Owners of private pools want the floor, walls and waterline scrubbed and vacuumed without doing it by hand. Our brand sells pool equipment and will have this tracked robotic pool cleaner made under contract. It plugs into our own poolside supply through our floating cable.

The owner drops it in, presses a button on the supply and comes back two hours later. It must sink unaided, climb the walls and find its way round alone. One person lifts it out, still dripping, and empties it with wet hands, without tools and without turning it over. Leaves must not choke whatever catches the fine dust. The water is chlorinated or lightly salted and up to 35 °C, and the machine often dries in full sun. A dealer must be able to open it for repair.

The maker is an injection moulder with an assembly hall. It has no plastic-welding line, and its fitters work with hand-held screwdrivers.

| Need | Target or limit |
|---|---|
| Yearly volume | 60,000 |
| Length × width × height, closed | at most 500 × 470 × 330 mm |
| Dry mass | at most 8.5 kg |
| Lifting load, with the water it still holds | 150 N |
| Supply at the robot | 24 V DC, 120 W |
| Cable, given | two-core, floating, 8 mm thick, 18 m long |
| Depth | 5 m; electrical parts to IP68 (IEC 60529) |
| Water drawn through the clean filter | 15 m³/h |
| Room for debris | at least 3 litres |
| Coverage | every part of a 15 × 7 m pool, 1.5 m deep, within 2 hours |

---

## What the pool asks for

- **Pressure.** 5 m of water gives 1,000 × 9.81 × 5 = 49 kPa on anything sealed.
- **Pace.** Floor and walls are 105 + 66 = 171 m². With a 297 mm brush, one perfect pass is 576 m, or 0.08 m/s over two hours. Paths overlap, so I aim for 0.2 m/s, which makes a pass in 48 minutes.
- **Lifting.** 150 N on the handle, well ahead of the shell's fixings.
- **Power.** 5 A for everything.

## Choices that set the layout

| Question | Chosen | Alternative | Why it loses |
|---|---|---|---|
| Driving and steering | One gear motor for both tracks; water jets steer | A gear motor for each track | Adds 0.72 kg and a second sealed drive shaft; a mirrored motor would run through the control board's place |
| Keeping motors dry | One sealed unit | Three sealed motors | Twelve motor conductors would run through the water, sealed at both ends |
| Emptying | Basket lifted out under a lid | Bag behind a floor hatch | The machine must be turned over |
| Wheel gearing | Ring with inner teeth | Outer teeth, same counts | Centres grow from 40 to 67.5 mm, which puts the brush's gear in the track |

## One motor, two tracks and a brush

The pinion has 11 teeth of module 2.5, and the ring in the right front wheel has 43. At 110 rpm the wheel turns at 28 rpm. Its 40 track teeth of 10.67 mm pitch give 0.427 m × 28.1 / 60 = 0.20 m/s. A second 11-tooth gear on the same ring spins the front brush at 110 rpm. The rear roller carries the drive across to the left track and scrubs too.

I allow 20 N for weight, cable and rolling drag: 20 × 0.068 × 11/43 = 0.35 N m at the pinion. With 0.4 N m for the brush that is 0.75 N m, against the motor's rated 1.6.

At the 1.8 N m peak the tooth force is 1.8 / 0.01375 / cos 20° = 139 N. It acts 56 mm outside the gearbox's face, and the 608 ball bearing sits 21 mm outside it, so the bearing takes about 139 × 56/21 = 370 N. The bearing's snout therefore fits a 28 mm window in the chassis right at the bearing. That window also sets the gear centres.

## Moving the water and aiming it

Water enters a 160 × 25 mm floor slot, lifts a check flap, passes a 200 micron net and then pleated panels, and reaches an upright axial pump. The net keeps leaves off the pleats.

The pump's open ring, 60 mm outside and 24 mm inside, is 2,375 mm². At 15 m³/h the water moves at 1.75 m/s. Blades of 56 mm pitch at 50 rev/s advance 2.8 m/s, which leaves room for slip. The wheel needs an estimated 0.18 N m; the motor gives 0.2. Whether 0.02 N m turns two lip seals must be worked out.

A toothed drum above the pump sends all the flow to the top jet or to one side jet. The stepper's 0.1 N m becomes 0.39 N m through 16:62 teeth, and a quarter turn takes 2 s. The drum finds its place against a stop, so it needs no sensor.

## Keeping 5 m of water out

The unit's lid carries about 245 cm² × 49 kPa = 1.2 kN. Without welding, a 3 mm O-ring in a 2.4 mm groove (20 % squeeze), six screws and six clips close it, and a dealer can reopen it. The drive and pump shafts have two 8 × 22 × 7 lip seals each. The pump's sit in a stainless carrier that also leads motor heat into the water.

Beams 18 mm deep stiffen the lid around the pump, because a tilted motor would use up the impeller's 0.8 mm tip gap.

## Just heavy enough

Four foam side floats, one nose float and a steel ballast bar leave an estimated 0.7 kg under water. Both brush tubes flood through holes in their plugs; the rear one alone would otherwise hold about 0.47 litre of air.

## Pieces and how they are made

At 60,000 a year, moulds pay for nearly everything.

| Pieces | Material | Process | What it asks of the shape |
|---|---|---|---|
| Chassis, shell, nose, lid and its duct, side outlets, covers, side panels | ASA, for sun | Injection moulding | Draft; slides for windows and hinge holes |
| Wheels, gears, bushings, adaptors, holders, catch, diverter drum, clips, hinge pins | Acetal, for running wet | Injection moulding | Bores tapered to match their journals |
| Motor unit, shroud, impeller | PP-GF30, for stiffness | Injection moulding; snout then bored | Even walls, ribs |
| Ducts on the pump, basket, net frame | PP | Injection moulding | Open trays; slides for basket windows |
| Filter panel frames | ABS | Injection moulding | Notches under the barbs |
| Tracks; brush skins and skirt | TPU; TPE | Injection moulding | Tracks strip off a core; skins need four radial slides |
| Drain flap and grommet; inlet flap | EPDM; silicone | Pressed | Pull-through tails on the flaps' plugs |
| Brush tubes | PVC | Extruded, sawn | One section throughout |
| Side floats; nose float | Foam | Die cut; moulded | Flat outline; open shape |
| Seal carrier; ballast | Stainless 316 | Investment cast and turned; sawn and drilled | Turned seats reached from one side |
| Basket springs; control board | Stainless 316; FR4 | Coiled; etched and populated | End coils that grip pegs; four screw holes |

Motors, seals, bearing, O-rings, filter media, socket and screws are bought.

## Cable, assembly and repair

The cable enters through a slit grommet. A stop moulded on it sits in a fork below, so a pull on the cable never reaches the plug. The cover is slotted, so it goes on after the cable. Inside the unit, the drive motor's leads lie in a loop long enough to hold the lid 150 mm above the tub.

The motor unit is built and closed first, then screwed to four posts in the chassis. Ducts, nose, shell and outlets follow, then the cable and its cover. Floats, brushes, gears, wheels and tracks go on from outside, then the clipped side panels, and last the lid and basket. A worn track comes off over the wheels once its side panel is off. The panel's two clips catch inside the chassis wall and must be released from there; a dealer's access to them is to be tested, or release holes added.

## Verdict against the brief

| Target | Verdict |
|---|---|
| 60,000 a year | Moulding met: at an assumed 60 s a shot, one cavity needs 1,000 hours for a piece used once. Driving 78 screws must be timed |
| Size | Met: 450 × 422 × 292 mm, over treads, brush fins, panels and lid |
| Mass | Met: 7.5 kg |
| 150 N lift | To be tested. Pulled straight up, the front pair of shell screws takes 150 × 347/169 = 308 N; gussets stand beside them |
| 24 V, 120 W | Met: 3.1 + 1.55 + 0.24 + 0.08 = 4.97 A, or 119 W. Steering must wait while the drive is at its 1.8 A limit, and the pump be capped at 3.1 A |
| 8 mm cable | 8 mm bores fit; the buyer must agree to the stop and plug moulded on it |
| 5 m, IP68 | **Missed**: the pump's type A seals take about 20 kPa at 3,000 rpm. The pump needs ones rated for 49, then a test |
| 15 m³/h | **Missed**: an estimated 11 to 12 through filter, duct and grille. Before release, the top jet's ports at the drum, its duct and its grille must be widened until the whole path loses no more than the pump's rated 0.8 m at 15 m³/h. The model still has the narrower ports, duct and grille |
| 3 litres | Met: about 3.4 in the net |
| Coverage in 2 hours | Not shown: 48 minutes a pass leaves out turns, to be worked out; navigation to be tested |
| Sinking, climbing, waterline | To be tested |
| Sun, salt, 35 °C | Not shown: UV grades and motor heat must be worked out |
| Emptying without tools | Met: catch, lid, lift-out baskets |

Still open before release:

- **Wall grip.** At 11 m³/h the top jet gives about 3.1 kg/s × 1.6 m/s = 5 N. Against 7 N of weight that needs friction of 1.4, and steering shuts it off. Intake suction must be worked out, and the floats enlarged if it is weak.
- **Steering.** The side jets leave only 65 mm ahead of the middle of the wheelbase, so turns may be slow; if they can't skid the tracks round, the outlets must move forward.
- **Gear mesh.** I estimate that it opens 0.6 mm in running and 1.4 of its 4.3 mm depth at a stall, even with six ribs behind the wheel. Tooth load there must be worked out.
- **Pump clearance.** At 5 m the lid sags an estimated 0.4 mm. How much of the 0.8 mm tip gap its tilt leaves is to be tested, and the beams deepened if blades touch.
- **Blocked filter.** If the pump's rated 0.8 m of head fell across a long panel, its bars would see about 60 MPa, too much for ABS. The controller must stop the pump near 0.2 m. There is no pressure sensor, so it has to judge this from the pump's speed signal, which is to be tested. Blocked, an axial pump gives more head, so the bars need stiffening or a relief flap.
- **Acetal in chlorine.** Its life needs a soak test; if it fails, another plastic must be chosen.

design.py (build123d, millimetres) builds the pieces and their assembly, and ends with product, the parts list, where each made piece names the folder of its shop programs. Its other words: bodies: what moves as one, the first standing still; joins: how the copies of a body hold; joints: a tree, each at 0 in the pose drawn; holds_by: the pair that keeps a setting, or hand, or load; stops: copies that meet at the end of a range; couples: gears, screws, belts and cables; rolls: how it runs on the floor; cables: drawn only; order: each copy with the way it comes from, and how far; show: about six seconds of the product at work; comes_out: pulls right out; along: threaded on before the wire is fixed; limbs: a latch, tab or flap that bends as part of its piece; yearly: how many are made in a year; spec: the ratings, loads, sizes and flows of such a product; drives: what moves each axis. Part 1 of 4:

FILE: design.py
"""Tracked robotic pool cleaner. X points forward from the front axle, Y to its left, Z up from the floor."""
import math
from functools import cache
from itertools import accumulate

from build123d import *


# Mouldings and screws
WALL, SHELL_WALL, THIN, RIB = 2.6, 3.0, 2.0, 1.6
DRAFT = 0.7
SEAM = 0.4  # gap between covers
PLAY = 0.3  # on the diameter of plain bearings
GRIP = 0.08  # interference of press fits, on the diameter; each also has grooves, or is shut in along its axis
PIN_D, PIN_RIDGES, PIN_BORE = 4, 4.25, 4.5  # grooved pins: their shank, the size over their ridges, and the bore that turns on them
FAR = 600  # reaches past every piece
BIG_SCREW, SCREW, SMALL_SCREW = 4.2, 3.5, 2.9  # thread-forming, A4
PILOT, BOSS, CLEAR = 0.78, 2.2, 1.12  # pilot hole, boss and clearance hole, in screw diameters

# Tracks and wheels
TRACK_PITCH, TRACK_TEETH, TREADS = 10.67, 94, 47  # the pitch lies in the middle of the fitted band
FRONT_TEETH, REAR_TEETH = 40, 20
WHEELBASE = 338
TRACK_Y, TRACK_WIDTH = 175, 32
TRACK_BAND, TREAD_HEIGHT, TOOTH_DEPTH = 4, 2.7, 4.5
TRACK_STRETCH = 1  # it is moulded so much smaller all round than it lies on the wheels, which tensions it to about 20 N
TRACK_BACK = TRACK_BAND - TRACK_STRETCH
WHEEL_WIDTH = 25  # of the teeth; the flange lies outside them
FRONT_R, REAR_R = (teeth * TRACK_PITCH / math.tau - TRACK_BAND / 2 for teeth in (FRONT_TEETH, REAR_TEETH))
FRONT_Z, REAR_Z = (radius + TRACK_BACK + TREAD_HEIGHT for radius in (FRONT_R, REAR_R))
CENTRES = math.hypot(WHEELBASE, FRONT_Z - REAR_Z)
RISE = math.degrees(math.atan2(FRONT_Z - REAR_Z, WHEELBASE))  # of the line between the axles
STUB_D, WHEEL_BORE, STUB_BOSS, STUB_END = 29, 35, 185, 203
JOURNAL_D, HEXAGON, HEXAGON_LENGTH, REAR_SEAT = 26, 22, 18, 33
PANEL_Y = 211  # outer face of the side panels
PANEL_POSTS = [(-108, 28), (-108, -28), (-244, 17), (-244, -17)]  # along and across the line between the axles
POST_D, POST_SOCKET, PANEL_GAP = 9, 12, 2.2  # the sockets' depth, and the gap to the fitted track
PANEL_CLIPS, CLIP_WIDTH, CLIP_THICK, CLIP_CATCH = (-92, -258), 14, 2.2, 1.5

# Gears: one ring in the right front wheel, driven by the pinion, drives the brush gear
MODULE, RING_TEETH, PINION_TEETH, SHIFT, BACKLASH = 2.5, 43, 11, 0.4, 0.5
GEAR_CENTRES = MODULE * (RING_TEETH - PINION_TEETH) / 2
GEAR_WIDTH, GEAR_BORE, GEAR_Y = 18, 12, 176
PINION_ANGLE, BRUSH_ANGLE = 150, -48  # from the front axle, up from straight ahead
PINION_X, PINION_Z = GEAR_CENTRES * math.cos(math.radians(PINION_ANGLE)), FRONT_Z + GEAR_CENTRES * math.sin(math.radians(PINION_ANGLE))
BRUSH_X, BRUSH_Z = GEAR_CENTRES * math.cos(math.radians(BRUSH_ANGLE)), FRONT_Z + GEAR_CENTRES * math.sin(math.radians(BRUSH_ANGLE))

# Brushes
TUBE_D, TUBE_WALL, PLUG_LENGTH = 50, 2.4, 18
KEYS, KEY_WIDTH, KEY_R = 4, 3, 20.4  # ribs in the tube that drive its plugs
FLOOD_D, FLOOD_R = 6, 16.5  # holes in each plug, between the keys, through which the tube floods and drains
SKIN_BORE, SKIN_THICK, SKIN_LEAD = 48.9, 2.4, 3  # stretched round the tube
SEAM_LANE, SEAM_STRIP = 19, (7, 0.6)  # degrees on either side of a skin's seam that are bare of fins; width and height of the strip along it
SCRUB = 2  # the fins sweep so far below the treads, and bend on the floor; each brush rests with its seam downward
FRONT_BRUSH_HALF, REAR_BRUSH_HALF = 141, 149
# Radius, half length, rows of fins, flaps in a row, the middle flap's share of the others' length, degrees by which a row bows
FRONT_BRUSH, REAR_BRUSH = (BRUSH_Z + SCRUB, FRONT_BRUSH_HALF, 14, 17, 1, 16), (REAR_Z + SCRUB, REAR_BRUSH_HALF, 12, 11, 0.55, 0)
SPINDLE_D, BRUSH_SEAT, SLEEVE_D, HOLDER_Y, HOLDER_END = 12, 17, 22.4, 145.2, 174.5
SPINDLE_END = GEAR_Y + GEAR_BORE - FRONT_BRUSH_HALF
FOOT_SCREW, CHEEK_SCREW, CHEEK_SEAT = (-30, 137), (BRUSH_X + 8, BRUSH_Z + 20), 163.4  # of each holder

# Chassis
FLOOR_Z, TUB_HALF, TUB_REAR, TUB_FRONT = 14, 152, -317, 35
TUB_TOP = [(-FAR, 164), (-290, 164), (-190, 141), (-104, 141), (-82, 147), (150, 147)]  # in side view
FRONT_TUNNEL, REAR_TUNNEL = 46.5, 44
CHEEK_R, CHEEK_Y, CHEEK_ROOT, CHEEK_SLANT = 65, 173, -5, 11
CHEEK_RIBS, CHEEK_RIB = 6, 2.2  # from the stub's boss to the cheek's rim: they keep the ring gear in mesh and seat the bushing
SNOUT_WINDOW = 28  # pilots the motor unit's snout, and so sets the pinion to the ring gear
ARM_Y = 152.4  # inner face of the rear arms
THROAT_X, THROAT = -218, (25, 160, 46)  # intake: along, across, top
POCKET = (-228, -138, 72, 132)  # for a float: from x, to x, top, back wall y
FLOAT_HOLE, FOAM = 8.4, 10  # two layers in each pocket
POCKET_SCREWS = [(-212, 54), (-154, 54)]
WING_Y = 188
LEDGE, LEDGE_FLAT = 3.2, 110  # thickness, and the y from which it thins outward
SHELL_SCREWS = [(-170, 161.5), (-339, 75)]
NOSE_SCREW, DRIVER_HOLE = (-71, 161.5), 9  # a driver reaches the ledge through holes in the wings
SEAT_Y = 90  # two ribs on which the basket stands
SPRINGS, SPRING_D = [(-248, 101), (-178, 101)], 14  # they raise the basket when the lid opens
SPRING_WIRE, SPRING_COILS, SPRING_FREE, SPRING_GRIP = 0.8, 2.5, 18, 0.3  # the end coil opens over its peg by the grip
SKIRT_X, SKIRT_HALF, SKIRT_END = (-250, -186), 144, 106
SKIRT_GAP = 6  # under it the water has nearly the throat's section
SKIRT_PLUGS = [(x, y) for x in SKIRT_X for y in (-120, -72, -24, 24, 72, 120)]
DRAIN_HALF, DRAIN_PLUGS, DRAIN_PLUG_Z = 96, (-80, -48, -16, 16, 48, 80), 62
PLUG_D, PLUG_BARB, TAIL_D, TAIL_LENGTH = 4, 0.5, 3, 11  # a rubber plug is drawn through its hole by its tail, which stays on
FLOOR_DISH, FLOOR_GRID = (76, 1.5), (128, 7, 4)  # under the pump: diameter, depth; at the skirt's ends: y, rows, columns
BALLAST, BALLAST_X, BALLAST_SCREW = (20, 130, 5), -128, 55  # section

# Skin. A ring is half a closed curve, (x, y, z) from the front centre round to the rear centre.
RIM_Z = 232
SHOULDER = [(25, 0, 277), (24, 60, 274), (16, 116, 264), (-9, 143, 241), (-44, 157, 209), (-76, 167, 177), (-116, 172, 152), (-165, 172, 153),
            (-222, 171, 162), (-278, 168, 172), (-326, 153, 177), (-350, 94, 178), (-356, 0, 178)]
WAIST = [(14, 0, 284), (13, 58, 281), (4, 110, 273), (-21, 137, 255), (-55, 151, 230), (-84, 159, 205), (-120, 162, 184), (-166, 161, 182),
         (-220, 159, 188), (-271, 155, 195), (-315, 141, 198), (-338, 88, 199), (-344, 0, 199)]
RIM = [(-10, 0, 292), (-12, 55, 290), (-20, 101, 284), (-41, 129, 273), (-70, 144, 255), (-98, 150, 240), (-126, 152, 232), (-168, 152, 232),
       (-218, 150, 232), (-266, 146, 232), (-306, 133, 232), (-327, 83, 232), (-332, 0, 232)]
CROWN = [(-45, 0, 298), (-47, 46, 298), (-55, 86, 298), (-71, 110, 298), (-92, 123, 298), (-112, 130, 298), (-135, 134, 298), (-170, 136, 298),
         (-214, 135, 298), (-258, 132, 298), (-295, 120, 298), (-315, 75, 298), (-320, 0, 298)]
SHELL_TOP = [(-FAR, RIM_Z), (-121.5, RIM_Z, 10), (-45, 272, 150), (-8, 291), (150, 371)]
SHELL_FOOT = [(-FAR, 161), (-298, 161, 80), (-148, 115, 70), (-101, 123), (-100, 139, 10), (-14, 232, 200), (24, 271), (150, 400)]
NOSE_CENTRE = -110
# z, front x, half width, fullness, rise to the rear
NOSE_FACE = [(80, 57, 173.5, 3.4, 0), (108, 54.5, 173, 3.45, 0), (136, 51, 171.7, 3.45, 0), (163, 46.5, 169.5, 3.4, 0), (189, 40.5, 165, 3.25, 0.02),
             (211, 32, 157, 2.9, 0.03)]
NOSE_TOP = (228, 9.5, 146, 2.2, 0)  # a band runs up to it from a crease
NOSE_TOP_Z = 222
NOSE_EDGE = [(-100.5, 123), (8, 150, 22), (27, 105, 30), (58, 89), (150, 89), (150, NOSE_TOP_Z), (-22.6, NOSE_TOP_Z), (-99.5, 138.8, 10)]
VENT, SCALLOP = (48, 5, 116), (84, 11, 0.6)  # in the nose: width, height, z; round it: width, height, depth
# A shelf under the cover's brim and a bulkhead ahead of it shut the hull beside the handle's arms
SHELF, BULKHEAD_X = (-123, 138, 9), -37  # to x, inner y, depth of its web
COVER_FACE = [(212, 26.5, 152, 2.45, 0), (240, -0.5, 152, 2.15, 0), (268, -32, 152, 2.1, 0), (296, -72, 152, 2.1, 0)]
COVER_PLAN = [(60, 0), (60, 170), (-137, 170), (-137, 136, 4), (-117, 122, 20), (-107, 70, 60), (-107, 31), (-77, 31, 5), (-77, 0)]
COVER_FOOT = [(-FAR, RIM_Z), (-72, RIM_Z), (-52, NOSE_TOP_Z + SEAM), (150, NOSE_TOP_Z + SEAM)]
COVER_SCREW, COVER_SEAT = (-128, 140), 235
# Shuts the gaps beside the handle's arms
COVER_BRIM = [(-24, 0), (-24, 140.5), (-50, 145), (-72, 144.3), (-92, 145.2), (-120, 148), (-120, 0)]
COVER_TONGUE_Y = 30  # two tongues hook under the nose
GROMMET, GROMMET_Z, GROMMET_D, CABLE_D, CABLE_SLOT = (-15, 68), 238, 23, 8, 9.6
CATCH_WELL = (-77, 48, 270.5)  # from x, half width, floor
OUTLET = [(-145, 216, 12), (-72, 242, 14), (-52, 204, 14), (-112, 149, 12), (-136, 168, 25)]  # bezel, in side view
OUTLET_BEZEL, OUTLET_BACK, LOUVRES, LOUVRE_PITCH, LOUVRE_LEAN = 5, 146, 8, 8.4, 8
LINER_PLAN = [(19, 0), (19, 66, 300), (9, 114, 20), (-12, 128), (-24, 114), (-12, 76, 200), (-6, 0)]
LINER_DEPTH, LINER_SCREW, LINER_SEAT = 11, (2, 62), 274
HANDLE_RIB, HANDLE_RIB_DEPTH = 2.1, 8  # runs round inside the liner, stiffens the handle and locates the liner
OUTLET_BARBS = [(-137, 190, (-1, 0, 0)), (-112.5, 156, (0, 0, -1))]  # x, z and the way that each points
NOSE_FLOAT = (-23, -100, 38, 214)  # from x, from y, to y, top; off centre against the drive motor's weight

# Lid
LID_PLAN = [(70, 0), (66, 50), (45, 95), (0, 122), (-50, 137), (-92, 147), *[p[:2] for p in RIM[6:]]]
LID_PEAK = -140
# Share of the plan, z
LID_ARCH = [(1.03, 212), (1, 232), (0.955, 247), (0.87, 261), (0.73, 273), (0.55, 282), (0.34, 288), (0.17, 290.5), (0.02, 291.3)]
LID_EDGE = [(-77, 0), (-77, 50, 4), (-99, 62, 12), (-103, 128, 30), (-130, 153), (-130, 170), (-400, 170), (-400, 0)]
LID_PANEL = [(-142, 46, 18), (-200, 36, 60), (-262, 48, 14), (-258, 122, 22), (-140, 124, 18)]
PANEL_FLOOR = [(-152, 78, 16), (-228, 72, 30), (-256, 54), (-252.5, 117, 17), (-145, 119, 13)]
HINGE_X, HINGE_Z, HINGE_Y, LID_OPEN = -328, 230, 48, 95
HINGE_R, EAR, KNUCKLE = 5.2, 3.2, 4.6  # each hinge has three ears on the shell and two knuckles on the lid
HINGE_BORE, HINGE_NECK, HINGE_PLAY = 4.5, 3.7, 0.2  # the inner ear has the smaller hole, and the pin is free in all
HINGE_NOSE, HINGE_FLATS, HINGE_SLOT = 2, 2.4, (1.5, 7)  # the pin's split head: its length, across its flats, and its slot
HINGE_PITCH = EAR + KNUCKLE + 2 * SEAM
HINGE_SPAN = 2 * HINGE_PITCH + EAR + 0.4
HINGE_STEP = (-321, 224)  # the rim is sunk behind this x to this z
PLATE_Z, PLATE = 239.6, (-300, -126, 124)  # from x, to x, half width
LID_SCREWS, DUCT_BOSSES = [(-162, 97), (-266, 88)], [(-162, 61), (-276, 51)]  # the duct's rear pair holds it down against the jet
DISH = (-254, -174, 96)  # from x, to x, half width
MOUTH_X, MOUTH_HALF, MOUTH_TOP = -110, 54, 264
GRILLE = (-315, -277, 44, 283)  # from x, to x, half width, top
CATCH_HALF, CATCH_TABS, TAB_WIDTH, TAB_Z, BRIDGE_X, CATCH_LIFT = 45, 17, 13, 283, (-94, -87), 7
TAB_THICK, HOOK_EDGE, HOOK_GRIP, LUG_HALF = 1.3, -72, 1.4, 8  # the lug carries the catch when the lid pulls on it
CATCH_ROOT = LID_EDGE[0][0]  # the tabs bend round a rib at the lid's edge

# Filter
BASKET_LIFT, NET_LIFT = 112, 94
BASKET = (-289, -147, 128)  # at its top: from x, to x, half width
BASKET_FOOT, BASKET_TOP, COLLAR_TOP = 26.2, 221, 239
BASKET_TAPER = (3.5, 1, 1.5)  # rear, front, sides
NOTCH = (10, 12)  # at its corners
RAIL, RAIL_X, RAIL_Y, RAIL_FOOT = 2.4, -152.5, 133.5, 84  # a guide fin in each front notch
NET_RAIL_X, NET_RAIL_Y = -225, 108.5  # and one down the middle of each end of the net
COLLAR = (-284, -152, 118)
RIM_SCREWS = [(-283.5, 121.5), (-152.5, 121.5)]
PANEL_Z, LONG_PANEL_HALF, SHORT_PANEL_X = (45, 218), 111, (-276.3, -160)
PANEL_LAP, PANEL_TAPER, PLEAT_DEPTH, PLEAT_PITCH = 2, 4, 6, 5
PANEL_RIM = -PANEL_LAP - 0.3  # outer face of the rim that passes the window
LONG_BELLY, SHORT_BELLY, CROSS_BELLY = 6.2, 2.6, 4.2  # depth of the upright bars and the cross bar at their middle
NET, NET_TAPER, NET_FOOT, MESH = (-280, -170, 105), (4, 4, 1.2), 26.6, 0.3
NET_TOP, NET_WAIST, NET_WALL, NET_BAR = 227, 112, 1.9, 3
BAIL_Z, BAIL_HEIGHT, BAIL_THICK, BAIL_PIN, BAIL_LUG = 231, 14, 5.5, 12, 3.4  # each arm is pinned between the collar and a lug
DOOR_Z, DOOR_X, DOOR_AXIS = 24, -270, (-274, 30.5)
SPRING_FITTED = DOOR_Z - FLOOR_Z - WALL
INLET_TOP, LATCH_Z, LATCH_HALF = 58, 41, 12
FLAP = (THROAT_X - THROAT[0] / 2 - 15, THROAT_X + THROAT[0] / 2 + 8, THROAT[1] / 2 + 8, 1.2)  # from x, to x, half width, thickness
FLAP_PLATE = (THROAT_X - THROAT[0] / 2 - 4.5, 3.5)  # from x, thickness

# Motor unit
UNIT_PLAN = [(0, -122, 10), (8, 0, 400), (-2, 92, 40), (-92, 92, 45), (-128, 0, 90), (-96, -122, 26)]
UNIT_END, UNIT_FLOOR, UNIT_TOP, UNIT_FLANGE, UNIT_WALL = -122, 66, 124, 9, 3
UNIT_FEET = [(-124, 84), (-126, -98), (24, 28), (24, -45)]
UNIT_SCREWS = [(9.5, -108), (15, -25), (-4.5, 87.5), (-92, 91), (-134, 0), (-97, -123)]  # these press the O-ring, with a clip between each two
UNIT_CLIPS = [(UNIT_PLAN[k], UNIT_PLAN[(k + 1) % 6], share) for k, share in ((0, 0.4), (1, 0.5), (2, 0.53), (3, 0.49), (4, 0.52), (5, 0.32))]
CORD, SEAL_GROOVE = 3, (3.8, 2.4)
# From x, to x, y; for 5 m of water
UNIT_RIBS, UNIT_RIB_HEIGHT = [(-84, -6, -120), (-101, 0, -92), (-109, 2, -62), (-51, 5, -33), (-28, 5, 22), (-102, -50, 66)], 12
# Two beams under the lid and a tie between them keep the pump upright at that depth
UNIT_BEAMS, BEAM_TIE_X = [(-114, 1, -33), (-108, -1, 37)], -53
BEAM_DEPTH, BEAM_TAPER, BEAM_THICK, BEAM_FILLET = 18, 14, 2.4, 0.8
SHAFT_D, SHAFT_FLAT = 8, 7  # the drive shaft has two such flats
SEAL_D, SEAL_WIDTH = 22, 7  # DIN 3760 lip seal 8 x 22 x 7; bearing 608 has the same sizes
GEARBOX_D, GEARBOX_LENGTH, CAN_LENGTH, GEARBOX_PCD, GEARBOX_BOSS, BOSS_HEIGHT = 42, 50, 67, 32, 25, 2.5
SPIGOT_LENGTH, MOTOR_PLATE, TERMINALS = 7, 3, 14
GEARBOX_Y = UNIT_END - SPIGOT_LENGTH
DRIVE_SHAFT = GEAR_Y + GEAR_BORE + GEARBOX_Y
SPIGOT_D, SNOUT_END, SNOUT_SCREWS, SNOUT_PCD = 47, 170, (20, 140, 225), 64
GLAND, GLAND_DEPTH = (2.4, 5.2), 1.6  # for the snout's O-ring: from and to, off the tub's face
SNOUT_BORE, SNOUT_MOUTH = 21.98, 13.6  # 22 N7 for bearing and seals, and where it begins
SNOUT_STACK = [SNOUT_END - WALL - k * SEAL_WIDTH for k in (1, 2, 3)]  # outer seal, inner seal, bearing
PUMP_X, PUMP_D, PUMP_LENGTH, PUMP_PCD, PUMP_PILOT = -84, 57, 81, 38.9, 25  # round 57 mm frame with four holes M4
SHROUD_Z, SHROUD_TOP, EYE_D, BOWL_D, SHROUD_POSTS, SHROUD_BOSS, BOSS_ANGLE = 148, 176, 60, 68, 33, 48.5, -20
IMPELLER_Z, IMPELLER_TOP, HUB_D, TIP_GAP = 143, 172, 24, 0.8
BLADES, BLADE_Z, BLADE_PITCH, BLADE_WRAP, BLADE_THICK = 3, 154, 56, 80, 2.2  # the thickness is taken along the axis
BLADE_TOP, BLADE_CHORD = BLADE_Z + BLADE_PITCH * BLADE_WRAP / 360, 360 * BLADE_THICK / BLADE_PITCH
PUMP_SHAFT_END, LID_TOP = IMPELLER_TOP - 8, UNIT_TOP + UNIT_WALL
CARRIER_D, CARRIER_FLANGE, CARRIER_SEAT, CARRIER_RING = 52.4, 65, LID_TOP + 1, 57  # spigot, flange, the z under it, and its O-ring's bore
TOWER_SEAT, TOWER_BORE = UNIT_TOP + 2.2, 22.02  # 22 H8
TOWER_END = TOWER_SEAT + 2 * SEAL_WIDTH
DUCT_TOP, CHAMBER_D, DUCT_END, DUCT_X, DIVERTER_TURN = 214, 80, 132, (-127, -80), 90
DUCT_ARM = [(PUMP_X + 19, 44, 40), (DUCT_X[1] - THIN, 104, 40), (DUCT_X[1] - THIN, DUCT_END + 5), (DUCT_X[0] + THIN, DUCT_END + 5),
            (DUCT_X[0] + THIN, 104, 40), (PUMP_X - 21, 44, 40)]
DUCT_SCREWS = [(-69.5, 76), (-120.5, 76)]
HOOD = [(-43, DUCT_TOP - 5), (-50, 250, 22), (-82, 263, 4), (-87, 280, 8), (-104, 280, 6), (MOUTH_X + 1.4, MOUTH_TOP), (MOUTH_X + 0.3, DUCT_TOP - 5)]
HOOD_PLAN = [(-40, 26, 14), (-82, 37, 60), (MOUTH_X - 8, MOUTH_HALF + 2)]
WINDOW, PORT, PORT_R = 31, 42, (8, 35)  # half the angle of the diverter's window and of its two ports, and their radii
# Steering: a geared stepper in the motor unit turns the diverter by a pinion on a long stem
STEER_MODULE, STEER_TEETH, DRUM_TEETH, STEER_ANGLE, STEER_WIDTH = 1.25, 16, 62, 18, 6
STEER_CENTRES = STEER_MODULE * (STEER_TEETH + DRUM_TEETH) / 2
STEER = (PUMP_X + STEER_CENTRES * math.cos(math.radians(STEER_ANGLE)), STEER_CENTRES * math.sin(math.radians(STEER_ANGLE)))
STEPPER_D, STEPPER_LENGTH, STEPPER_EARS, STEPPER_PILOT, STEPPER_Z = 25, 36, 32, (7.2, 2.5), 116
STEER_SHAFT, STEER_FLAT, STEER_END, STEM_Z, STEM_D = 4, 3.5, 148, 136, 8
DRUM_TOP, PIVOT_D, STEER_TURN = DUCT_TOP - 0.4, 6, DIVERTER_TURN * DRUM_TEETH / STEER_TEETH
SOCKET, SOCKET_D, PLUG_HEIGHT = (-38, 54), 16, 40
# The robot is drawn up by a stop that is moulded on its cable, under a fork that stands straight below the grommet
CLAMP_FOOT, CLAMP_TOP, CLAMP_SPAN, CLAMP_THICK, STOP_D, STOP_NECK = 140, 200, 34, 4, 19, 12
BOARD, BOARD_AT, BOARD_HOLES = (64, 54, 1.6), (-50, 56, 102), (27, 22)


# Features that the pieces share

ACROSS = Plane.XZ  # sketches in side view; its Z runs to the robot's right
ALONG = Plane.YZ  # sketches in front view; its Z runs forward


def slope(degrees):
    return math.tan(math.radians(degrees))


def polar(radius, degrees):
    return radius * math.cos(math.radians(degrees)), radius * math.sin(math.radians(degrees))


def outline(corners, grow=0.0, z=0.0):
    """A closed wire through corners (x, y) or (x, y, radius), moved outward by grow."""
    points = [Vector(c[0], c[1], z) for c in corners]
    sense = math.copysign(1, sum(a.cross(b).Z for a, b in zip(points, points[1:] + points[:1])))
    turns = []
    for k, corner in enumerate(corners):
        come, go = (points[k] - points[k - 1]).normalized(), (points[(k + 1) % len(points)] - points[k]).normalized()
        tip = points[k] + Vector(come.Y + go.Y, -come.X - go.X) * (sense * grow / (1 + come.dot(go)))
        if len(corner) < 3 or not corner[2]:
            turns.append([tip])
            continue
        radius = max(corner[2] + grow * math.copysign(1, sense * come.cross(go).Z), 0.3)
        half = math.acos(come.dot(go)) / 2
        leg = radius * math.tan(half)
        turns.append([tip - come * leg, tip + (go - come).normalized() * radius * (1 / math.cos(half) - 1), tip + go * leg])
    edges = []
    for turn, following in zip(turns, turns[1:] + turns[:1]):
        edges += [Edge.make_three_point_arc(*turn)] if len(turn) == 3 else []
        edges += [Edge.make_line(turn[-1], following[0])] if (turn[-1] - following[0]).length > 1e-6 else []
    return Wire(edges)


def prism(corners, z0, z1, draft=DRAFT, grow=0.0, on=Plane.XY):
    """An outline at z0, drawn to z1 and narrowing by the draft on the way."""
    foot = outline(corners, grow, z0)
    if not draft:
        return on * Solid.extrude(Face(foot), (0, 0, z1 - z0))
    return on * Solid.make_loft([foot, outline(corners, grow - abs(z1 - z0) * slope(draft), z1)], ruled=True)


def rect(x0, x1, y0, y1, radius=0):
    return [(x0, y0, radius), (x1, y0, radius), (x1, y1, radius), (x0, y1, radius)]


def block(x0, x1, y0, y1, z0, z1, radius=0, draft=DRAFT, on=Plane.XY):
    return prism(rect(x0, x1, y0, y1, radius), z0, z1, draft, on=on)


def box(x0, x1, y0, y1, z0, z1):
    return block(x0, x1, y0, y1, z0, z1, draft=0)


def turned(profile, x=0.0, y=0.0, on=Plane.XY):
    """A profile of (radius, z) revolved about an upright axis through x, y."""
    return on * (Pos(x, y) * Solid.revolve(Plane.XZ * Face(outline(profile)), 360, Axis.Z))


def peg(x, y, d, z0, z1, draft=DRAFT, on=Plane.XY):
    """A round post, or the pin that cores a hole: d across at z0 and narrowing toward z1."""
    return turned([(0, z0), (d / 2, z0), (d / 2 - abs(z1 - z0) * slope(draft), z1), (0, z1)], x, y, on)


def side_view(corners, reach=FAR):
    """An outline in side view, drawn right across the robot."""
    return prism(corners, -reach, reach, 0, on=ACROSS)


def below(line, drop=0.0):
    """All that lies under a line in side view."""
    return Pos(0, 0, -drop) * side_view([*line, (line[-1][0], -FAR), (line[0][0], -FAR)])


def whole(half):
    """The corners of a plan's left half, and their twins on the right."""
    return [*half, *[(c[0], -c[1], *c[2:]) for c in half[::-1] if c[1]]]


def pair(*shapes):
    """Features of one side, and their twins on the other."""
    return [*shapes, *[s.mirror(Plane.XZ) for s in shapes]]


def cut(*shapes):
    add(list(shapes), mode=Mode.SUBTRACT)


def keep(shape):
    add(shape, mode=Mode.INTERSECT)


def screw_boss(x, y, screw, face, root, on=Plane.XY):
    """A boss that widens from its face to its root."""
    return peg(x, y, BOSS * screw, face, root, -DRAFT, on)


def pilot(x, y, screw, face, floor, on=Plane.XY):
    """The cored hole in which a screw forms its thread, with a lead-in."""
    r, way = PILOT * screw / 2, math.copysign(1, floor - face)
    return turned([(0, face), (r + 0.5, face), (r, face + way * 0.5), (r - abs(floor - face) * slope(0.5), floor), (0, floor)], x, y, on)


def screw_hole(x, y, screw, z0, z1, on=Plane.XY):
    return peg(x, y, round(CLEAR * screw, 1), z0, z1, 0, on)


def spokes(shape, count, start=0.0):
    return [Rot(0, 0, start + 360 * k / count) * shape for k in range(count)]


def flatted(d, flat, z0, z1, flats=1):
    """A moulded shaft, or a shaft's hole, with a flat on +X and perhaps one on -X. It has these sizes at z0 and widens toward z1."""
    return peg(0, 0, d, z0, z1, -0.55) & block(d / 2 - flat if flats > 1 else -d, flat - d / 2, -d, d, z0, z1, draft=-0.55)


def hexagon(across):
    return [polar(across / math.sqrt(3), 60 * k) for k in range(6)]


def sector(inner, outer, start, end, z):
    """Part of a ring about the Z axis."""
    inside, outside = ([(*polar(radius, angle), z) for angle in (start, (start + end) / 2, end)] for radius in (inner, outer))
    return Wire([Edge.make_three_point_arc(*outside), Edge.make_line(outside[2], inside[2]), Edge.make_three_point_arc(*inside[::-1]),
                 Edge.make_line(inside[0], outside[0])])


def involute(teeth, root, tip, thick, z, module=MODULE):
    """The outline of a spur gear with a tooth on +X that is thick wide on its pitch circle."""
    pitch = module * teeth / 2
    base = pitch * math.cos(math.radians(20))

    def half(radius):
        angle = math.acos(min(base / radius, 1))
        return math.degrees(thick / (2 * pitch) + slope(20) - math.radians(20) - math.tan(angle) + angle)

    edges, step = [], 360 / teeth
    for k in range(teeth):
        rising, falling = ([(*polar(r, k * step + side * half(r)), z) for r in (root, (root + 2 * tip) / 3, tip)] for side in (-1, 1))
        edges += [Edge.make_three_point_arc(*rising), Edge.make_line(rising[2], falling[2]), Edge.make_three_point_arc(*falling[::-1]),
                  Edge.make_line(falling[0], (*polar(root, (k + 1) * step - half(root)), z))]
    return Wire(edges)


def teardrop(grow, z):
    """The line of a track's inner face about the front axle, X along the line between the axles."""
    big, small = FRONT_R + grow, REAR_R + grow
    (ax, ay), (bx, by) = polar(big, 90 + RISE), polar(small, 90 + RISE)
    return Wire([Edge.make_three_point_arc((ax, -ay, z), (big, 0, z), (ax, ay, z)), Edge.make_line((ax, ay, z), (bx - CENTRES, by, z)),
                 Edge.make_three_point_arc((bx - CENTRES, by, z), (-small - CENTRES, 0, z), (bx - CENTRES, -by, z)),
                 Edge.make_line((bx - CENTRES, -by, z), (ax, -ay, z))])


def along_track(count):
    """Places round a track from its front, evenly spaced in the middle of its band, each with X pointing outward."""
    middle = TRACK_BAND / 2 - TRACK_STRETCH
    arc = math.radians(90 + RISE) * (FRONT_R + middle)
    half = arc + WHEELBASE + math.radians(90 - RISE) * (REAR_R + middle)
    places = []
    for k in range(count):
        run = 2 * half * k / count
        side, run = (1, run) if run <= half else (-1, 2 * half - run)
        if run < arc:
            centre, radius, angle = 0, FRONT_R, math.degrees(run / (FRONT_R + middle))
        elif run < arc + WHEELBASE:
            share = (run - arc) / WHEELBASE
            centre, radius, angle = -CENTRES * share, FRONT_R + (REAR_R - FRONT_R) * share, 90 + RISE
        else:
            centre, radius, angle = -CENTRES, REAR_R, 180 - math.degrees((half - run) / (REAR_R + middle))
        places.append(Pos(centre, 0) * Rot(0, 0, side * angle) * Pos(radius, 0))
    return places


def on_axle(side, x, y, z, turn=0.0):
    """The place of a piece whose Z points outward on the left (1) or the right (-1), with X along the line between the axles."""
    c, s = polar(1, RISE + turn)
    return Plane((x, side * y, z), x_dir=(c, 0, s), z_dir=(0, side, 0)).location


# The skin, from which shell, nose, cover and lid are cut


def skin(rings, inset=0.0, creases=()):
    """A smooth solid through rings, inset square to its surface. The first and the last ring are level; it bends sharply at the creases."""
    grid = [[Vector(p) for p in whole(ring)] for ring in rings]
    count = len(rings[0])
    run = [0, *accumulate(math.sqrt(sum((row[k + 1] - row[k]).length for row in grid)) for k in range(count - 1))]

    def half_ring(row):
        across = [(0, row[1].Y / run[1], 0), (0, row[-2].Y / (run[-2] - run[-1]), 0)]
        return Wire([Edge.make_spline(row, across, parameters=run, scale=False)])

    def moved(i, k):
        along = (grid[i][k + 1] - grid[i][k]).normalized() + (grid[i][k] - grid[i][k - 1]).normalized()
        outs = [along.cross(grid[j + 1][k] - grid[j][k]).normalized() for j in (i - 1, i) if 0 <= j < len(grid) - 1]
        out = sum(outs, Vector()).normalized()
        if 0 < i < len(grid) - 1:
            return grid[i][k] - out * (inset / out.dot(outs[0]) if i in creases else inset)
        up = 1 if i else -1
        return grid[i][k] - Vector(out.X / (1 + up * out.Z), out.Y / (1 + up * out.Z), up) * inset

    wires = [half_ring([moved(i, k) for k in range(count)]) for i in range(len(grid))]
    ends = [0, *creases, len(grid) - 1]
    sides = [face for a, b in zip(ends, ends[1:]) for face in Shell.make_loft(wires[a:b + 1]).faces()]
    caps = [Face(Wire(pair(wire.edge()))) for wire in (wires[0], wires[-1])]
    return Solid(Shell([*caps, *pair(*sides)])).fix()


def oval(z, front, half, fullness, rise):
    """A ring of the nose: a full ellipse about NOSE_CENTRE, which may rise toward the rear."""
    ring = []
    for degrees in range(0, 181, 15):
        c, s = polar(1, degrees)
        reach = (abs(c) ** fullness + abs(s) ** fullness) ** (-1 / fullness)
        x = NOSE_CENTRE + (front - NOSE_CENTRE) * reach * c
        ring.append((x, round(half * reach * s, 6), z + rise * min(front - x, 90)))
    return ring


@cache
def shell_form(inset=0.0):
    foot = [(x + (z - 90) * slope(1) * (x + 150) / math.hypot(x + 150, y), y + (z - 90) * slope(1) * y / math.hypot(x + 150, y), 90)
            for x, y, z in SHOULDER]
    return skin([foot, SHOULDER, WAIST, RIM, CROWN], inset, creases=(1,))


@cache
def nose_form(inset=0.0):
    return skin([oval(*row) for row in [*NOSE_FACE, NOSE_TOP]], inset, creases=(len(NOSE_FACE) - 1,))


@cache
def cover_form(inset=0.0):
    return skin([oval(*row) for row in COVER_FACE], inset)


@cache
def lid_form(inset=0.0):
    return skin([[(LID_PEAK + (x - LID_PEAK) * share, y * share, z) for x, y in LID_PLAN] for share, z in LID_ARCH], inset)


def outlet_window(grow=0.0):
    """The opening for the right outlet."""
    return prism(OUTLET, OUTLET_BACK - 0.4, 260, -DRAFT, grow - OUTLET_BEZEL + THIN, ACROSS)


def height_of(line, x):
    """The z of a line in side view."""
    a, b = next((a, b) for a, b in zip(line, line[1:]) if a[0] <= x <= b[0])
    return a[1] + (b[1] - a[1]) * (x - a[0]) / (b[0] - a[0])


def hinge_ears():
    return [HINGE_Y + k * HINGE_PITCH for k in (-1, 0, 1)]


def hinge_hole(end=HINGE_Y + 12):
    """Through the right hinge."""
    step, r, neck = HINGE_Y - HINGE_PITCH + (EAR + SEAM) / 2, HINGE_BORE / 2, HINGE_NECK / 2
    return turned([(0, HINGE_Y - 12), (neck, HINGE_Y - 12), (neck, step), (r, step), (r, end), (0, end)], HINGE_X, HINGE_Z, ACROSS)


def handle_rib():
    """Hangs from the handle's band into the liner's trough."""
    plan, inset = whole(LINER_PLAN), THIN + SEAM
    ring = prism(plan, 296, 225, 0.55, -inset) - prism(plan, 296, 225, -0.55, -inset - HANDLE_RIB)
    return ring - Pos(0, 0, -HANDLE_RIB_DEPTH) * shell_form(SHELL_WALL)


def make_shell():
    """Grey upper shell: flanks, rear, the deck round the basket, and the handle."""
    rear, front, half = BASKET
    step_x, step_z = HINGE_STEP
    deck = box(-FAR, COVER_SCREW[0] + 4.1, -FAR, FAR, RIM_Z - SHELL_WALL, RIM_Z) - block(rear - 5.5, 100, -half - 2.6, half + 2.6, RIM_Z - 10, 300,
            4, 0)
    posts = [(x, y, height_of(TUB_TOP, x)) for x, y in SHELL_SCREWS]
    bosses = pair(*[screw_boss(x, y, BIG_SCREW, z, step_z) for x, y, z in posts], screw_boss(*COVER_SCREW, SCREW, 219, RIM_Z),
                  screw_boss(*LINER_SCREW, SMALL_SCREW, LINER_SEAT, 295),
                  block(RAIL_X - 4.5, RAIL_X + 4.5, half + 2.6, RAIL_Y + 3, RIM_Z - 1, RIM_Z - 24, draft=0.5))  # guides the basket
    ear = [(HINGE_X - HINGE_R + 0.4, step_z - 1), (HINGE_X - HINGE_R + 0.55, HINGE_Z + HINGE_R, 4.6), (HINGE_X + 2.6, HINGE_Z + HINGE_R),
           (step_x + 1, RIM_Z - 1), (step_x + 1, step_z - 1)]
    with BuildPart() as shell:
        add(shell_form() & below(SHELL_TOP))
        cut(block(-FAR, step_x, -FAR, FAR, step_z, 300, draft=-1), below(SHELL_FOOT))
        cut(shell_form(SHELL_WALL) - [deck, block(-FAR, step_x + SHELL_WALL, -FAR, FAR, step_z - SHELL_WALL, 300, draft=-1), *bosses,
                                      handle_rib()])
        add(pair(*[side_view(ear) & block(-FAR, 0, y - EAR / 2 - 0.1, y + EAR / 2 + 0.1, step_z - 1, 240) for y in hinge_ears()]))
        cut(*pair(outlet_window(), hinge_hole()))
        cut(*pair(*[pilot(x, y, BIG_SCREW, z, z + 45) & shell_form(THIN) for x, y, z in posts], pilot(*COVER_SCREW, SCREW, RIM_Z, 220.5),
                  pilot(*LINER_SCREW, SMALL_SCREW, LINER_SEAT, LINER_SEAT + 8.5),
                  block(RAIL_X - RAIL / 2 - 0.2, RAIL_X + RAIL / 2 + 0.2, half, RAIL_Y + 0.2, RIM_Z + 1, RIM_Z - 25, draft=-0.5)))
    return shell.part


def make_handle_liner():
    """White trough that closes the handle from below."""
    plan = whole(LINER_PLAN)
    with BuildPart() as liner:
        add(prism(plan, 296, 225) & shell_form(SHELL_WALL + 0.2))
        cut(Pos(0, 0, -LINER_DEPTH) * shell_form(SHELL_WALL))
        cut(prism(plan, 296, 225, grow=-THIN) - Pos(0, 0, 2.6 - LINER_DEPTH) * shell_form(SHELL_WALL))
        cut(*pair(peg(*LINER_SCREW, 11, 300, LINER_SEAT, 0)))
        add(pair(peg(*LINER_SCREW, 12, LINER_SEAT, LINER_SEAT - 7, -DRAFT)))
        cut(*pair(peg(*LINER_SCREW, 7.4, LINER_SEAT - THIN, 250, -DRAFT), screw_hole(*LINER_SCREW, SMALL_SCREW, 260, 290)))
    return liner.part


def vent_window():
    width, height, level = VENT
    return block(-width / 2, width / 2, level - height / 2, level + height / 2, 48, 100, 2, 0, ALONG)


def scallop():
    width, height, depth = SCALLOP
    foot = VENT[2] - VENT[1] / 2
    corners = [(width / 2, foot), (width / 2 - 12, foot + height, 8), (12 - width / 2, foot + height, 8), (-width / 2, foot)]
    return prism(corners, 45, 100, 0, on=ALONG) - nose_form(depth)


def shelf():
    """On the nose's left side. It keeps a seam's width from the cover's brim, the shell and the outlet."""
    end, inner, web = SHELF
    rear = BULKHEAD_X - RIB
    plate = (below(COVER_FOOT, SEAM) - below(COVER_FOOT, SEAM + THIN)) & box(end, rear + 1, inner, 170, 0, FAR)
    rib = (below(COVER_FOOT, SEAM + 1) - below(COVER_FOOT, SEAM + web)) & block(end, rear + 1, inner, inner + THIN, RIM_Z, 200, draft=0.55)
    bulkhead = block(rear, BULKHEAD_X + 0.4, 120, 170, NOSE_TOP_Z - 18, NOSE_TOP_Z, draft=0.55) - nose_form(WALL)
    cheek = (nose_form() - nose_form(WALL)) & block(rear, -20, 100, 170, NOSE_TOP_Z - 18, NOSE_TOP_Z, draft=0.55)
    return ((plate + [rib, bulkhead, cheek]) & shell_form(SHELL_WALL + SEAM)) - outlet_window(SEAM).mirror(Plane.XZ)


def cable_slot(grow=0.0):
    """From the grommet's hole to the cover's front edge."""
    x, y = GROMMET
    return block(x, 30, y - CABLE_SLOT / 2 - grow, y + CABLE_SLOT / 2 + grow, NOSE_TOP_Z - 2, GROMMET_Z + 2)


def make_nose():
    """White front panel with its vent. Two bosses hold it on the chassis's ledge, two ribs grip a float, and a tongue fills the cover's slot."""
    x, y = NOSE_SCREW
    seat = height_of(TUB_TOP, x)
    _, right, left, _ = NOSE_FLOAT
    ribs = [block(4, 60, face, face + RIB, seat, 226, draft=-0.5) for face in (right - RIB, left)]
    inside = pair(screw_boss(x, y, SCREW, seat, 200), block(x - RIB / 2, x + RIB / 2, y + 2, 180, seat, 200, draft=-0.5))
    tongue = (cover_body(0) & cable_slot(-SEAM)) - [cover_body(WALL), peg(*GROMMET, GROMMET_D, 225, 240, 0), below(COVER_FOOT, 1)]
    with BuildPart() as nose:
        add(nose_form() & side_view(NOSE_EDGE))
        cut(nose_form(WALL) - [*inside, *ribs])
        add([*pair(shelf()), tongue])
        cut(*pair(pilot(x, y, SCREW, seat, seat + 18.5)), vent_window(), scallop())
    return nose.part


def cover_tongue():
    """Its front follows the inside of the nose."""
    edge = max(spot.X for spot, normal in nose_form(WALL).find_intersection_points(Axis((0, COVER_TONGUE_Y, NOSE_TOP_Z), (1, 0, 0))))
    profile = [(0.6, SEAM + 1), (0.6, SEAM), (-0.8, SEAM), (3, -3), (2.9, -5), (-5, -5), (-9, 8), (-6, 8)]
    return side_view([(edge + x, NOSE_TOP_Z + z) for x, z in profile]) & block(-20, 40, COVER_TONGUE_Y - 1.5, COVER_TONGUE_Y + 1.5, NOSE_TOP_Z - 5,
            240, draft=-DRAFT)


@cache
def cover_body(inset):
    x, half, floor = CATCH_WELL
    body = cover_form(inset) & lid_form(WALL + 2 * SEAM + inset)
    body += peg(*GROMMET, 30 - 2 * inset, GROMMET_Z - inset, 215, -4)
    return body - [block(x - inset, 20, -half - inset, half + inset, floor - inset, 300, 5 + inset, -2),
                   peg(*GROMMET, 31 + 2 * inset, GROMMET_Z - inset - 0.01, 300, -4),
                   *pair(peg(*COVER_SCREW, 9 + 1.5 * inset, COVER_SEAT - 3 * inset, 280, -2))]


def make_impeller_cover():
    """White cover over the pump, with the cable's slotted seat and the well in which the lid catches."""
    with BuildPart() as cover:
        add(cover_body(0) & prism(whole(COVER_PLAN), 200, 300, 0))
        add(prism(whole(COVER_BRIM), 220, 240, 0) & below(COVER_FOOT, -THIN))
        cut(cover_body(WALL), below(COVER_FOOT))
        add(pair(cover_tongue() & cover_form(0.6)))
        cut(peg(*GROMMET, GROMMET_D, 225, 240, 0), cable_slot(), *pair(screw_hole(*COVER_SCREW, SCREW, 225, 240),
                box(HOOK_EDGE, HOOK_EDGE + 11, CATCH_HALF - 4, CATCH_HALF + 1, 260, CATCH_WELL[2] + 1)))
    return cover.part


def barb_gaps():
    """Between each barb of the right outlet and its bezel: the y of the skin there, the barb's place, and the gap that takes the shell's wall."""
    for x, z, way in OUTLET_BARBS:
        spot, out = min(shell_form().find_intersection_points(Axis((x, 0, z), (0, -1, 0))), key=lambda hit: hit[0].Y)
        way = Vector(way)
        place = Plane(spot, x_dir=out.cross(way).normalized(), z_dir=way)
        yield -spot.Y, place * box(-3, 3, -12, 3, -3, 3), place * block(-3.5, 3.5, -SHELL_WALL - 0.1, 0.2, -3, 60, draft=-3) - outlet_window(-0.15)


def make_right_outlet():
    """Blue louvred jet: bezel, pan and the duct that enters the manifold. Two barbs catch behind the shell."""
    x0, x1 = DUCT_X
    duct = rect(x0 + THIN + 0.4, x1 - THIN - 0.4, SHROUD_TOP + THIN + 0.4, DUCT_TOP - 0.4, 3)
    pan = prism(OUTLET, OUTLET_BACK + 1.6, 260, -DRAFT, -OUTLET_BEZEL, ACROSS)
    blades = [Pos(-100 + (k - (LOUVRES - 1) / 2) * LOUVRE_PITCH, 0, 196) * Rot(0, -LOUVRE_LEAN, 0) * block(-1.2, 1.2, -70, 70, OUTLET_BACK + 0.6, 180,
            draft=0.55, on=ACROSS) for k in range(LOUVRES)]
    with BuildPart() as outlet:
        add((prism(OUTLET, 140, 200, 0, on=ACROSS) & shell_form(-2.6)) - shell_form(-0.15))
        add((outlet_window(-0.15) & box(-FAR, FAR, -FAR, -OUTLET_BACK, 0, FAR)) & shell_form(-1.2))
        for y, place, gap in barb_gaps():
            add(prism(OUTLET, y - 9, y - 1.5, -8, THIN - OUTLET_BEZEL - 0.1, ACROSS) & place)
            cut(gap)
        add(prism(duct, OUTLET_BACK + 0.1, DUCT_END - 6, on=ACROSS))
        cut(prism(duct, OUTLET_BACK + 1.7, DUCT_END - 7, -0.55, -THIN - 0.3, ACROSS), pan)
        add((prism(OUTLET, OUTLET_BACK, 200, 0, 1 - OUTLET_BEZEL, ACROSS) & shell_form(-1.6)) & Compound(blades))
    return outlet.part


def make_left_outlet():
    with BuildPart() as outlet:
        add(make_right_outlet().mirror(Plane.XZ))
    return outlet.part


# Lid


def ear_slots():
    return [box(HINGE_X - 7, HINGE_STEP[0] - 0.1, y - EAR / 2 - SEAM, y + EAR / 2 + SEAM, 220, HINGE_Z + 8.6) for y in hinge_ears()]


def knuckles():
    """The flat behind each lands on the shell when the lid is open; a rib and a web carry it up into the lid."""
    stop, foot, low = 180 - LID_OPEN, RIM_Z + SEAM, HINGE_Z - HINGE_R
    heel, toe = (Vector(HINGE_X, HINGE_Z) + Vector(*polar(HINGE_Z - HINGE_STEP[1], stop + 90)) + Vector(*polar(run, stop)) for run in (2, 6))
    eye = [(heel.X + 0.2, low, HINGE_R), (heel.X, heel.Y), (toe.X, toe.Y), (HINGE_X + 1, toe.Y + 4), (HINGE_X + HINGE_R + 0.2, toe.Y + 4),
           (HINGE_X + HINGE_R, low, HINGE_R)]
    rib = side_view([(HINGE_X, foot), (GRILLE[0] - 1.4, foot), (GRILLE[0] - 1, 270), (HINGE_X, 270)])
    inner, outer = HINGE_Y - HINGE_PITCH / 2, HINGE_Y + HINGE_PITCH / 2
    widths = [block(-FAR, 0, y - KNUCKLE / 2, y + KNUCKLE / 2, low - 1, 280, draft=-0.5) for y in (inner, outer)]
    webs = [block(HINGE_X, end, y - 0.9, y + 0.9, PLATE_Z + 3, 285, draft=-0.5) for y, end in ((inner, GRILLE[0] + 4), (outer, GRILLE[0] + 24))]
    return pair(*[side_view(eye) & width for width in widths]), pair(*[rib & width for width in widths], *webs)


def catch_lug():
    profile = [(-2.6, 4.5), (-2.4, -10), (-0.4, -10), (-0.2, -2.7), (3.4, -2.2), (3.4, -0.1), (0, -0.1), (0, 4.5)]
    return side_view([(CATCH_ROOT + x, TAB_Z + z) for x, z in profile]) & block(-FAR, 0, -LUG_HALF, LUG_HALF, TAB_Z + 5, TAB_Z - 11)


def make_lid():
    """White lid with two sunk panels, a turret for the top jet, the hinge's knuckles, and a tongue with two bridges and a lug for the catch."""
    x0, x1, half, top = GRILLE
    turret = rect(x0, x1, -half, half, 12)
    bosses = pair(*[screw_boss(x, y, SCREW, PLATE_Z + THIN, 295) for x, y in LID_SCREWS])
    b0, b1 = BRIDGE_X
    y0, y1 = CATCH_TABS - TAB_WIDTH / 2 - 0.2, CATCH_TABS + TAB_WIDTH / 2 + 0.2
    bridges = pair(box(b0, b1, y0 - THIN, y1 + THIN, TAB_Z - 2.2, 300),
                   box(CATCH_ROOT - 2.4, CATCH_ROOT + 1, y0 + 1, y1 - 1, TAB_Z + TAB_THICK + 0.05, 300))
    # Keeps the pump from drawing water in behind the hinge
    baffle = block(HINGE_STEP[0], HINGE_STEP[0] + RIB, -120, 120, RIM_Z, 270, draft=-0.5)
    eyes, ribs = knuckles()
    with BuildPart() as lid:
        add(lid_form() & prism(whole(LID_EDGE), RIM_Z + SEAM, 300, 0))
        for plan, depth, draft in ((LID_PANEL, 0.5, 3), (PANEL_FLOOR, 1, DRAFT)):
            cut(*[panel - lid_form(depth) for panel in pair(prism(plan, 300, 245, draft))])
        add(prism(turret, top - 3, 246, -9, 3.2))
        cut((lid_form(WALL) + prism(turret, top - 3 - THIN, 243, -9, 0.8)) - [*bosses, *bridges, baffle, *ribs])
        add([*eyes, catch_lug()])
        cut(prism(turret, top, 270, 0, 0.3), *pair(prism([(b0, TAB_Z - 0.1), (b1, TAB_Z - 0.7), (b1, 300), (b0, 300)], y0, y1, 0, on=ACROSS),
                *ear_slots(), hinge_hole()))
        cut(*pair(*[pilot(x, y, SCREW, PLATE_Z + THIN, 272) & lid_form(THIN + 0.3) for x, y in LID_SCREWS]))
    return lid.part


def make_lid_plate():
    """White tray under the lid: it seals the basket's top and floors the duct."""
    x0, x1, half = PLATE
    tray, dish = rect(x0, x1, -half, half, 30), rect(DISH[0], DISH[1], -DISH[2], DISH[2], 12)
    seal = rect(COLLAR[0] - 2.5, COLLAR[1] + 9, -COLLAR[2] - 2, COLLAR[2] + 2, 6)
    top = PLATE_Z + THIN
    with BuildPart() as plate:
        add(prism(tray, PLATE_Z, PLATE_Z + 9, -25, -2))
        cut(prism(tray, top, PLATE_Z + 10, -25, -3.3), box(-FAR, FAR, -MOUTH_HALF - 2, MOUTH_HALF + 2, top, 260))
        add([box(GRILLE[0] - 0.5, x0 + 6, -MOUTH_HALF - 2, MOUTH_HALF + 2, PLATE_Z, top),
             block(x1 - 12, MOUTH_X, -MOUTH_HALF - 2, MOUTH_HALF + 2, PLATE_Z, top, 3, 0)])
        add([prism(dish, PLATE_Z + 0.5, PLATE_Z - 2, 30),
             prism(seal, PLATE_Z + 0.5, PLATE_Z - 1.2, 0) - prism(seal, PLATE_Z + 1, PLATE_Z - 2, 0, -1.4)])
        add(pair(*[box(COLLAR[0] + 9, COLLAR[1] - 4, y - 0.6, y + 0.6, PLATE_Z + 0.5, PLATE_Z - 1.2) for y in (COLLAR[2] - 11, COLLAR[2] - 6)]))
        cut(prism(dish, top + 0.5, PLATE_Z, 30, -1) - box(-FAR, FAR, -MOUTH_HALF, MOUTH_HALF, 0, FAR))
        cut(*pair(*[screw_hole(x, y, SCREW, 230, 250) for x, y in [*LID_SCREWS, *DUCT_BOSSES]]))
        cut(box(x1 - 14, x1 - 5, -1.5, 1.5, 230, 250))  # vent
    return plate.part

def make_lid_duct():
    """Blue duct in the lid, from its mouth at the pump to the grille of the top jet."""
    x0, x1, half, top = GRILLE
    floor = PLATE_Z + THIN

    def tunnel(inset):
        def arch(x, width):
            return ALONG * outline([(-width, floor - 5), (width, floor - 5), (width - 2, MOUTH_TOP - 4, 11), (0, MOUTH_TOP + 1, 120),
                                    (2 - width, MOUTH_TOP - 4, 11)], -inset, x)
        return Solid.make_loft([arch(x0 + 22, half), arch(MOUTH_X + inset, MOUTH_HALF)], ruled=True)

    chimney = rect(x0, x1, -half, half, 12)
    with BuildPart() as duct:
        add([tunnel(0), prism(chimney, top, floor, -DRAFT, -0.5)])
        for x, y in DUCT_BOSSES:
            add(pair(screw_boss(x, y, SCREW, floor + 13, floor), block(x - 1, x + 1, y - 12, y, floor, floor + 11)))
        cut(tunnel(THIN), prism(chimney, top + 1, floor - 1, -DRAFT, -0.5 - THIN), box(-FAR, FAR, -FAR, FAR, 0, floor))
        add([block(x0 + 1.5, x1 - 1.5, y - 0.9, y + 0.9, top - 6, top) & prism(chimney, top - 7, top + 1, 0, -1.2) for y in range(-35, 36, 7)])
        add(block((x0 + x1) / 2 - 0.9, (x0 + x1) / 2 + 0.9, 1.5 - half, half - 1.5, top - 6, top))
        cut(*pair(*[pilot(x, y, SCREW, floor, floor + 11.5) for x, y in DUCT_BOSSES]))
    return duct.part


def make_hinge_pin():
    """Its shoulder lies on the inner ear."""
    r, neck, barb = (HINGE_BORE - HINGE_PLAY) / 2, (HINGE_NECK - HINGE_PLAY) / 2, HINGE_BORE / 2 - 0.05
    shoulder, tip, (width, length) = EAR + SEAM - HINGE_SPAN, -HINGE_SPAN - HINGE_NOSE, HINGE_SLOT
    with BuildPart() as pin:
        add(turned([(0, 0), (r, 0, 0.5), (r, shoulder), (neck, shoulder), (neck, -HINGE_SPAN), (barb, -HINGE_SPAN), (barb, -HINGE_SPAN - 0.6),
                    (neck - 0.2, tip), (0, tip)]))
        cut(box(-width / 2, width / 2, -3, 3, tip, tip + length), *pair(box(-3, 3, HINGE_FLATS / 2, 3, tip, -HINGE_SPAN)))
    return pin.part


def hook_side():
    """All that lies outside the inner face of the catch's left hook."""
    return block(CATCH_ROOT - 5, -45, CATCH_HALF - 3.2, FAR, TAB_Z + 8, TAB_Z - 25)


def make_lid_catch():
    """Blue catch: two tabs snap over the lid's bridges; lifting its lip bends the tabs and frees the two hooks."""
    root, floor, tip = CATCH_ROOT + SEAM, CATCH_WELL[2] - WALL, HOOK_EDGE - HOOK_GRIP
    b0, b1 = BRIDGE_X
    lip = [(root, TAB_Z + 3), (-64, TAB_Z + 3, 14), (-53, TAB_Z - 1), (-53.8, TAB_Z - 2.9), (-64.4, TAB_Z + 1, 12), (root + 2.4, TAB_Z + 1),
           (root + 2.4, TAB_Z), (root, TAB_Z)]
    hook = [(root, TAB_Z + 1.5), (-63, TAB_Z + 1.5), (-54.5, TAB_Z - 2), (-65, floor + 3), (-66, floor - 5.5), (tip + 3, floor - 5.5),
            (tip, floor - 1), (tip, floor - 0.2), (HOOK_EDGE + 0.6, floor - 0.2), (HOOK_EDGE + 0.6, floor + 5), (root, TAB_Z - 3)]
    tab = [(root + 1, TAB_Z), (b0 - 0.2, TAB_Z), (b0 - 0.2, TAB_Z - 0.7), (b0 - 1, TAB_Z - 0.7), (b0 - 5, TAB_Z + 0.4), (b0 - 5, TAB_Z + TAB_THICK),
           (root + 1, TAB_Z + TAB_THICK)]
    with BuildPart() as catch:
        add([side_view(lip, CATCH_HALF), *pair(*[box(root, -67, y - 0.6, y + 0.6, TAB_Z + 2.5, TAB_Z + 3.6) for y in (9, 27)])])
        add(pair(side_view(hook, CATCH_HALF) & hook_side(), prism(tab, CATCH_TABS - TAB_WIDTH / 2, CATCH_TABS + TAB_WIDTH / 2, 0, on=ACROSS)))
        add(pair(block(root, root + 2.2, LUG_HALF + SEAM, 27.4, TAB_Z, CATCH_WELL[2] + 0.7)))  # shuts the back of the well
    return catch.part


# Chassis


def tub_half(z, inset):
    """Slides form the flanks, which need no draft outside."""
    return TUB_HALF - inset - 1 + (z - FLOOR_Z) * slope(DRAFT) * 0.75 if inset else TUB_HALF


def tub_plan(z, inset=0.0):
    lean, half = (z - FLOOR_Z) * slope(DRAFT), tub_half(z, inset)
    rear, front = TUB_REAR - lean + inset, TUB_FRONT + lean - inset
    return outline(whole([(front, 82 - inset / 3, 60), (front - 13, 131 - inset * 0.7 + lean / 2, 24),
                          (CHEEK_ROOT + lean - inset, 145 - inset * 0.8 + lean / 2, 2),
                          (CHEEK_ROOT + lean - inset, half), (rear, half, 46 - inset)]), 0, z)


def rear_tunnel(radius, half=200):
    return side_view([(radius - WHEELBASE + 1, 0), (radius - WHEELBASE, REAR_Z + radius, radius), (-400, REAR_Z + radius), (-400, 0)], half)


def front_tunnel(radius):
    return side_view([(BRUSH_X - radius - 1, 0), (BRUSH_X - radius, BRUSH_Z + radius, radius), (90, BRUSH_Z + radius), (90, 0)], 200)


def tub(inset=0.0):
    """The tub's outside, or with an inset its room."""
    return Solid.make_loft([tub_plan(FLOOR_Z + inset, inset), tub_plan(180, inset)], ruled=True) - [front_tunnel(FRONT_TUNNEL + inset),
            rear_tunnel(REAR_TUNNEL + inset)]


def under_ledge():
    """All that lies under the ledge for the shell."""
    corners = [(x, z - LEDGE) for x, z in [*TUB_TOP, (TUB_TOP[-1][0], -FAR), (TUB_TOP[0][0], -FAR)]]
    rising = ACROSS * Solid.extrude(Face(outline(corners, z=LEDGE_FLAT)), (0, FAR * slope(DRAFT), FAR))
    return side_view(corners, LEDGE_FLAT) + pair(rising)


def ledge_seat(x, y):
    """The place of a screw's head under the ledge."""
    return Pos(x, y, height_of(TUB_TOP, x) - LEDGE + max(abs(y) - BIG_SCREW / 2 - LEDGE_FLAT, 0) * slope(DRAFT))


def cheek_side(inset=0.0):
    """All that lies outside the left cheek's slanted inner face, which leans for draft."""
    edge = [(CHEEK_ROOT + run, TUB_HALF - 1.1 + run * slope(CHEEK_SLANT)) for run in (-120, 120)]
    slanted = prism([*edge, *[(x, 250) for x, y in edge[::-1]]], 150, 0, DRAFT, -inset)
    return slanted & box(-FAR, FAR, min(TUB_HALF - 4 + 2 * inset, TUB_HALF), FAR, 0, FAR)


def arm_side():
    """All that lies outside the left rear arm's inner face."""
    return block(-FAR, -260, ARM_Y - 0.1, FAR, 76, FLOOR_Z)


def clip_windows():
    """Where the right side panel's clips pass through the wall."""
    half = (CLIP_THICK + CLIP_CATCH) / 2 + 0.1
    window = box(-half, half, -CLIP_WIDTH / 2 - 0.5, CLIP_WIDTH / 2 + 0.5, 147, 153)
    return [on_axle(-1, 0, 0, FRONT_Z) * Pos(along - way * CLIP_CATCH / 2, 0) * window for along, way in zip(PANEL_CLIPS, (1, -1))]


def post_sockets():
    """They locate the left side panel by its posts."""
    r, mouth = POST_D / 2 + 0.1, TUB_HALF + POST_SOCKET
    bore = r + POST_SOCKET * slope(0.55)
    profile = [(r, TUB_HALF - 1), (r + 2, TUB_HALF - 1), (r + 1.85, mouth), (bore + 0.6, mouth), (bore, mouth - 1), (r, TUB_HALF)]
    return [on_axle(1, 0, 0, FRONT_Z) * turned(profile, x, y) for x, y in PANEL_POSTS]


def sleeve_slot(grow, y0, y1, draft):
    """In the left cheek, open below; it takes the sleeve of the brush's holder."""
    r = SLEEVE_D / 2 + grow
    return prism([(BRUSH_X - r, 0), (BRUSH_X + r, 0), (BRUSH_X + r, BRUSH_Z + r, r - 0.1), (BRUSH_X - r, BRUSH_Z + r, r - 0.1)], -y0, -y1, draft,
                 on=ACROSS)


def plug_hole(x, y, mouth, end, on=Plane.XY):
    """For a rubber plug, with a lead-in."""
    r, way = PLUG_D / 2, math.copysign(1, end - mouth)
    return turned([(0, mouth), (r + 0.7, mouth), (r, mouth + way * 1.4), (r, end), (0, end)], x, y, on)


def driver_hole(x, y):
    return peg(x, y, DRIVER_HOLE, FLOOR_Z, FLOOR_Z + 4, 0)


def snout_window():
    return peg(PINION_X, PINION_Z, SNOUT_WINDOW, 144, 160, -DRAFT, ACROSS)


def drain_windows():
    """The grille in the rear tunnel and the holes for its flap's plugs."""
    return [*[block(y - 11, y + 11, z, z + 14, -288, -400, 1, -DRAFT, ALONG) for y in range(-78, 79, 26) for z in (21, 39)],
            *[peg(y, DRAIN_PLUG_Z, PLUG_D, -293, -400, 0, ALONG) for y in DRAIN_PLUGS]]
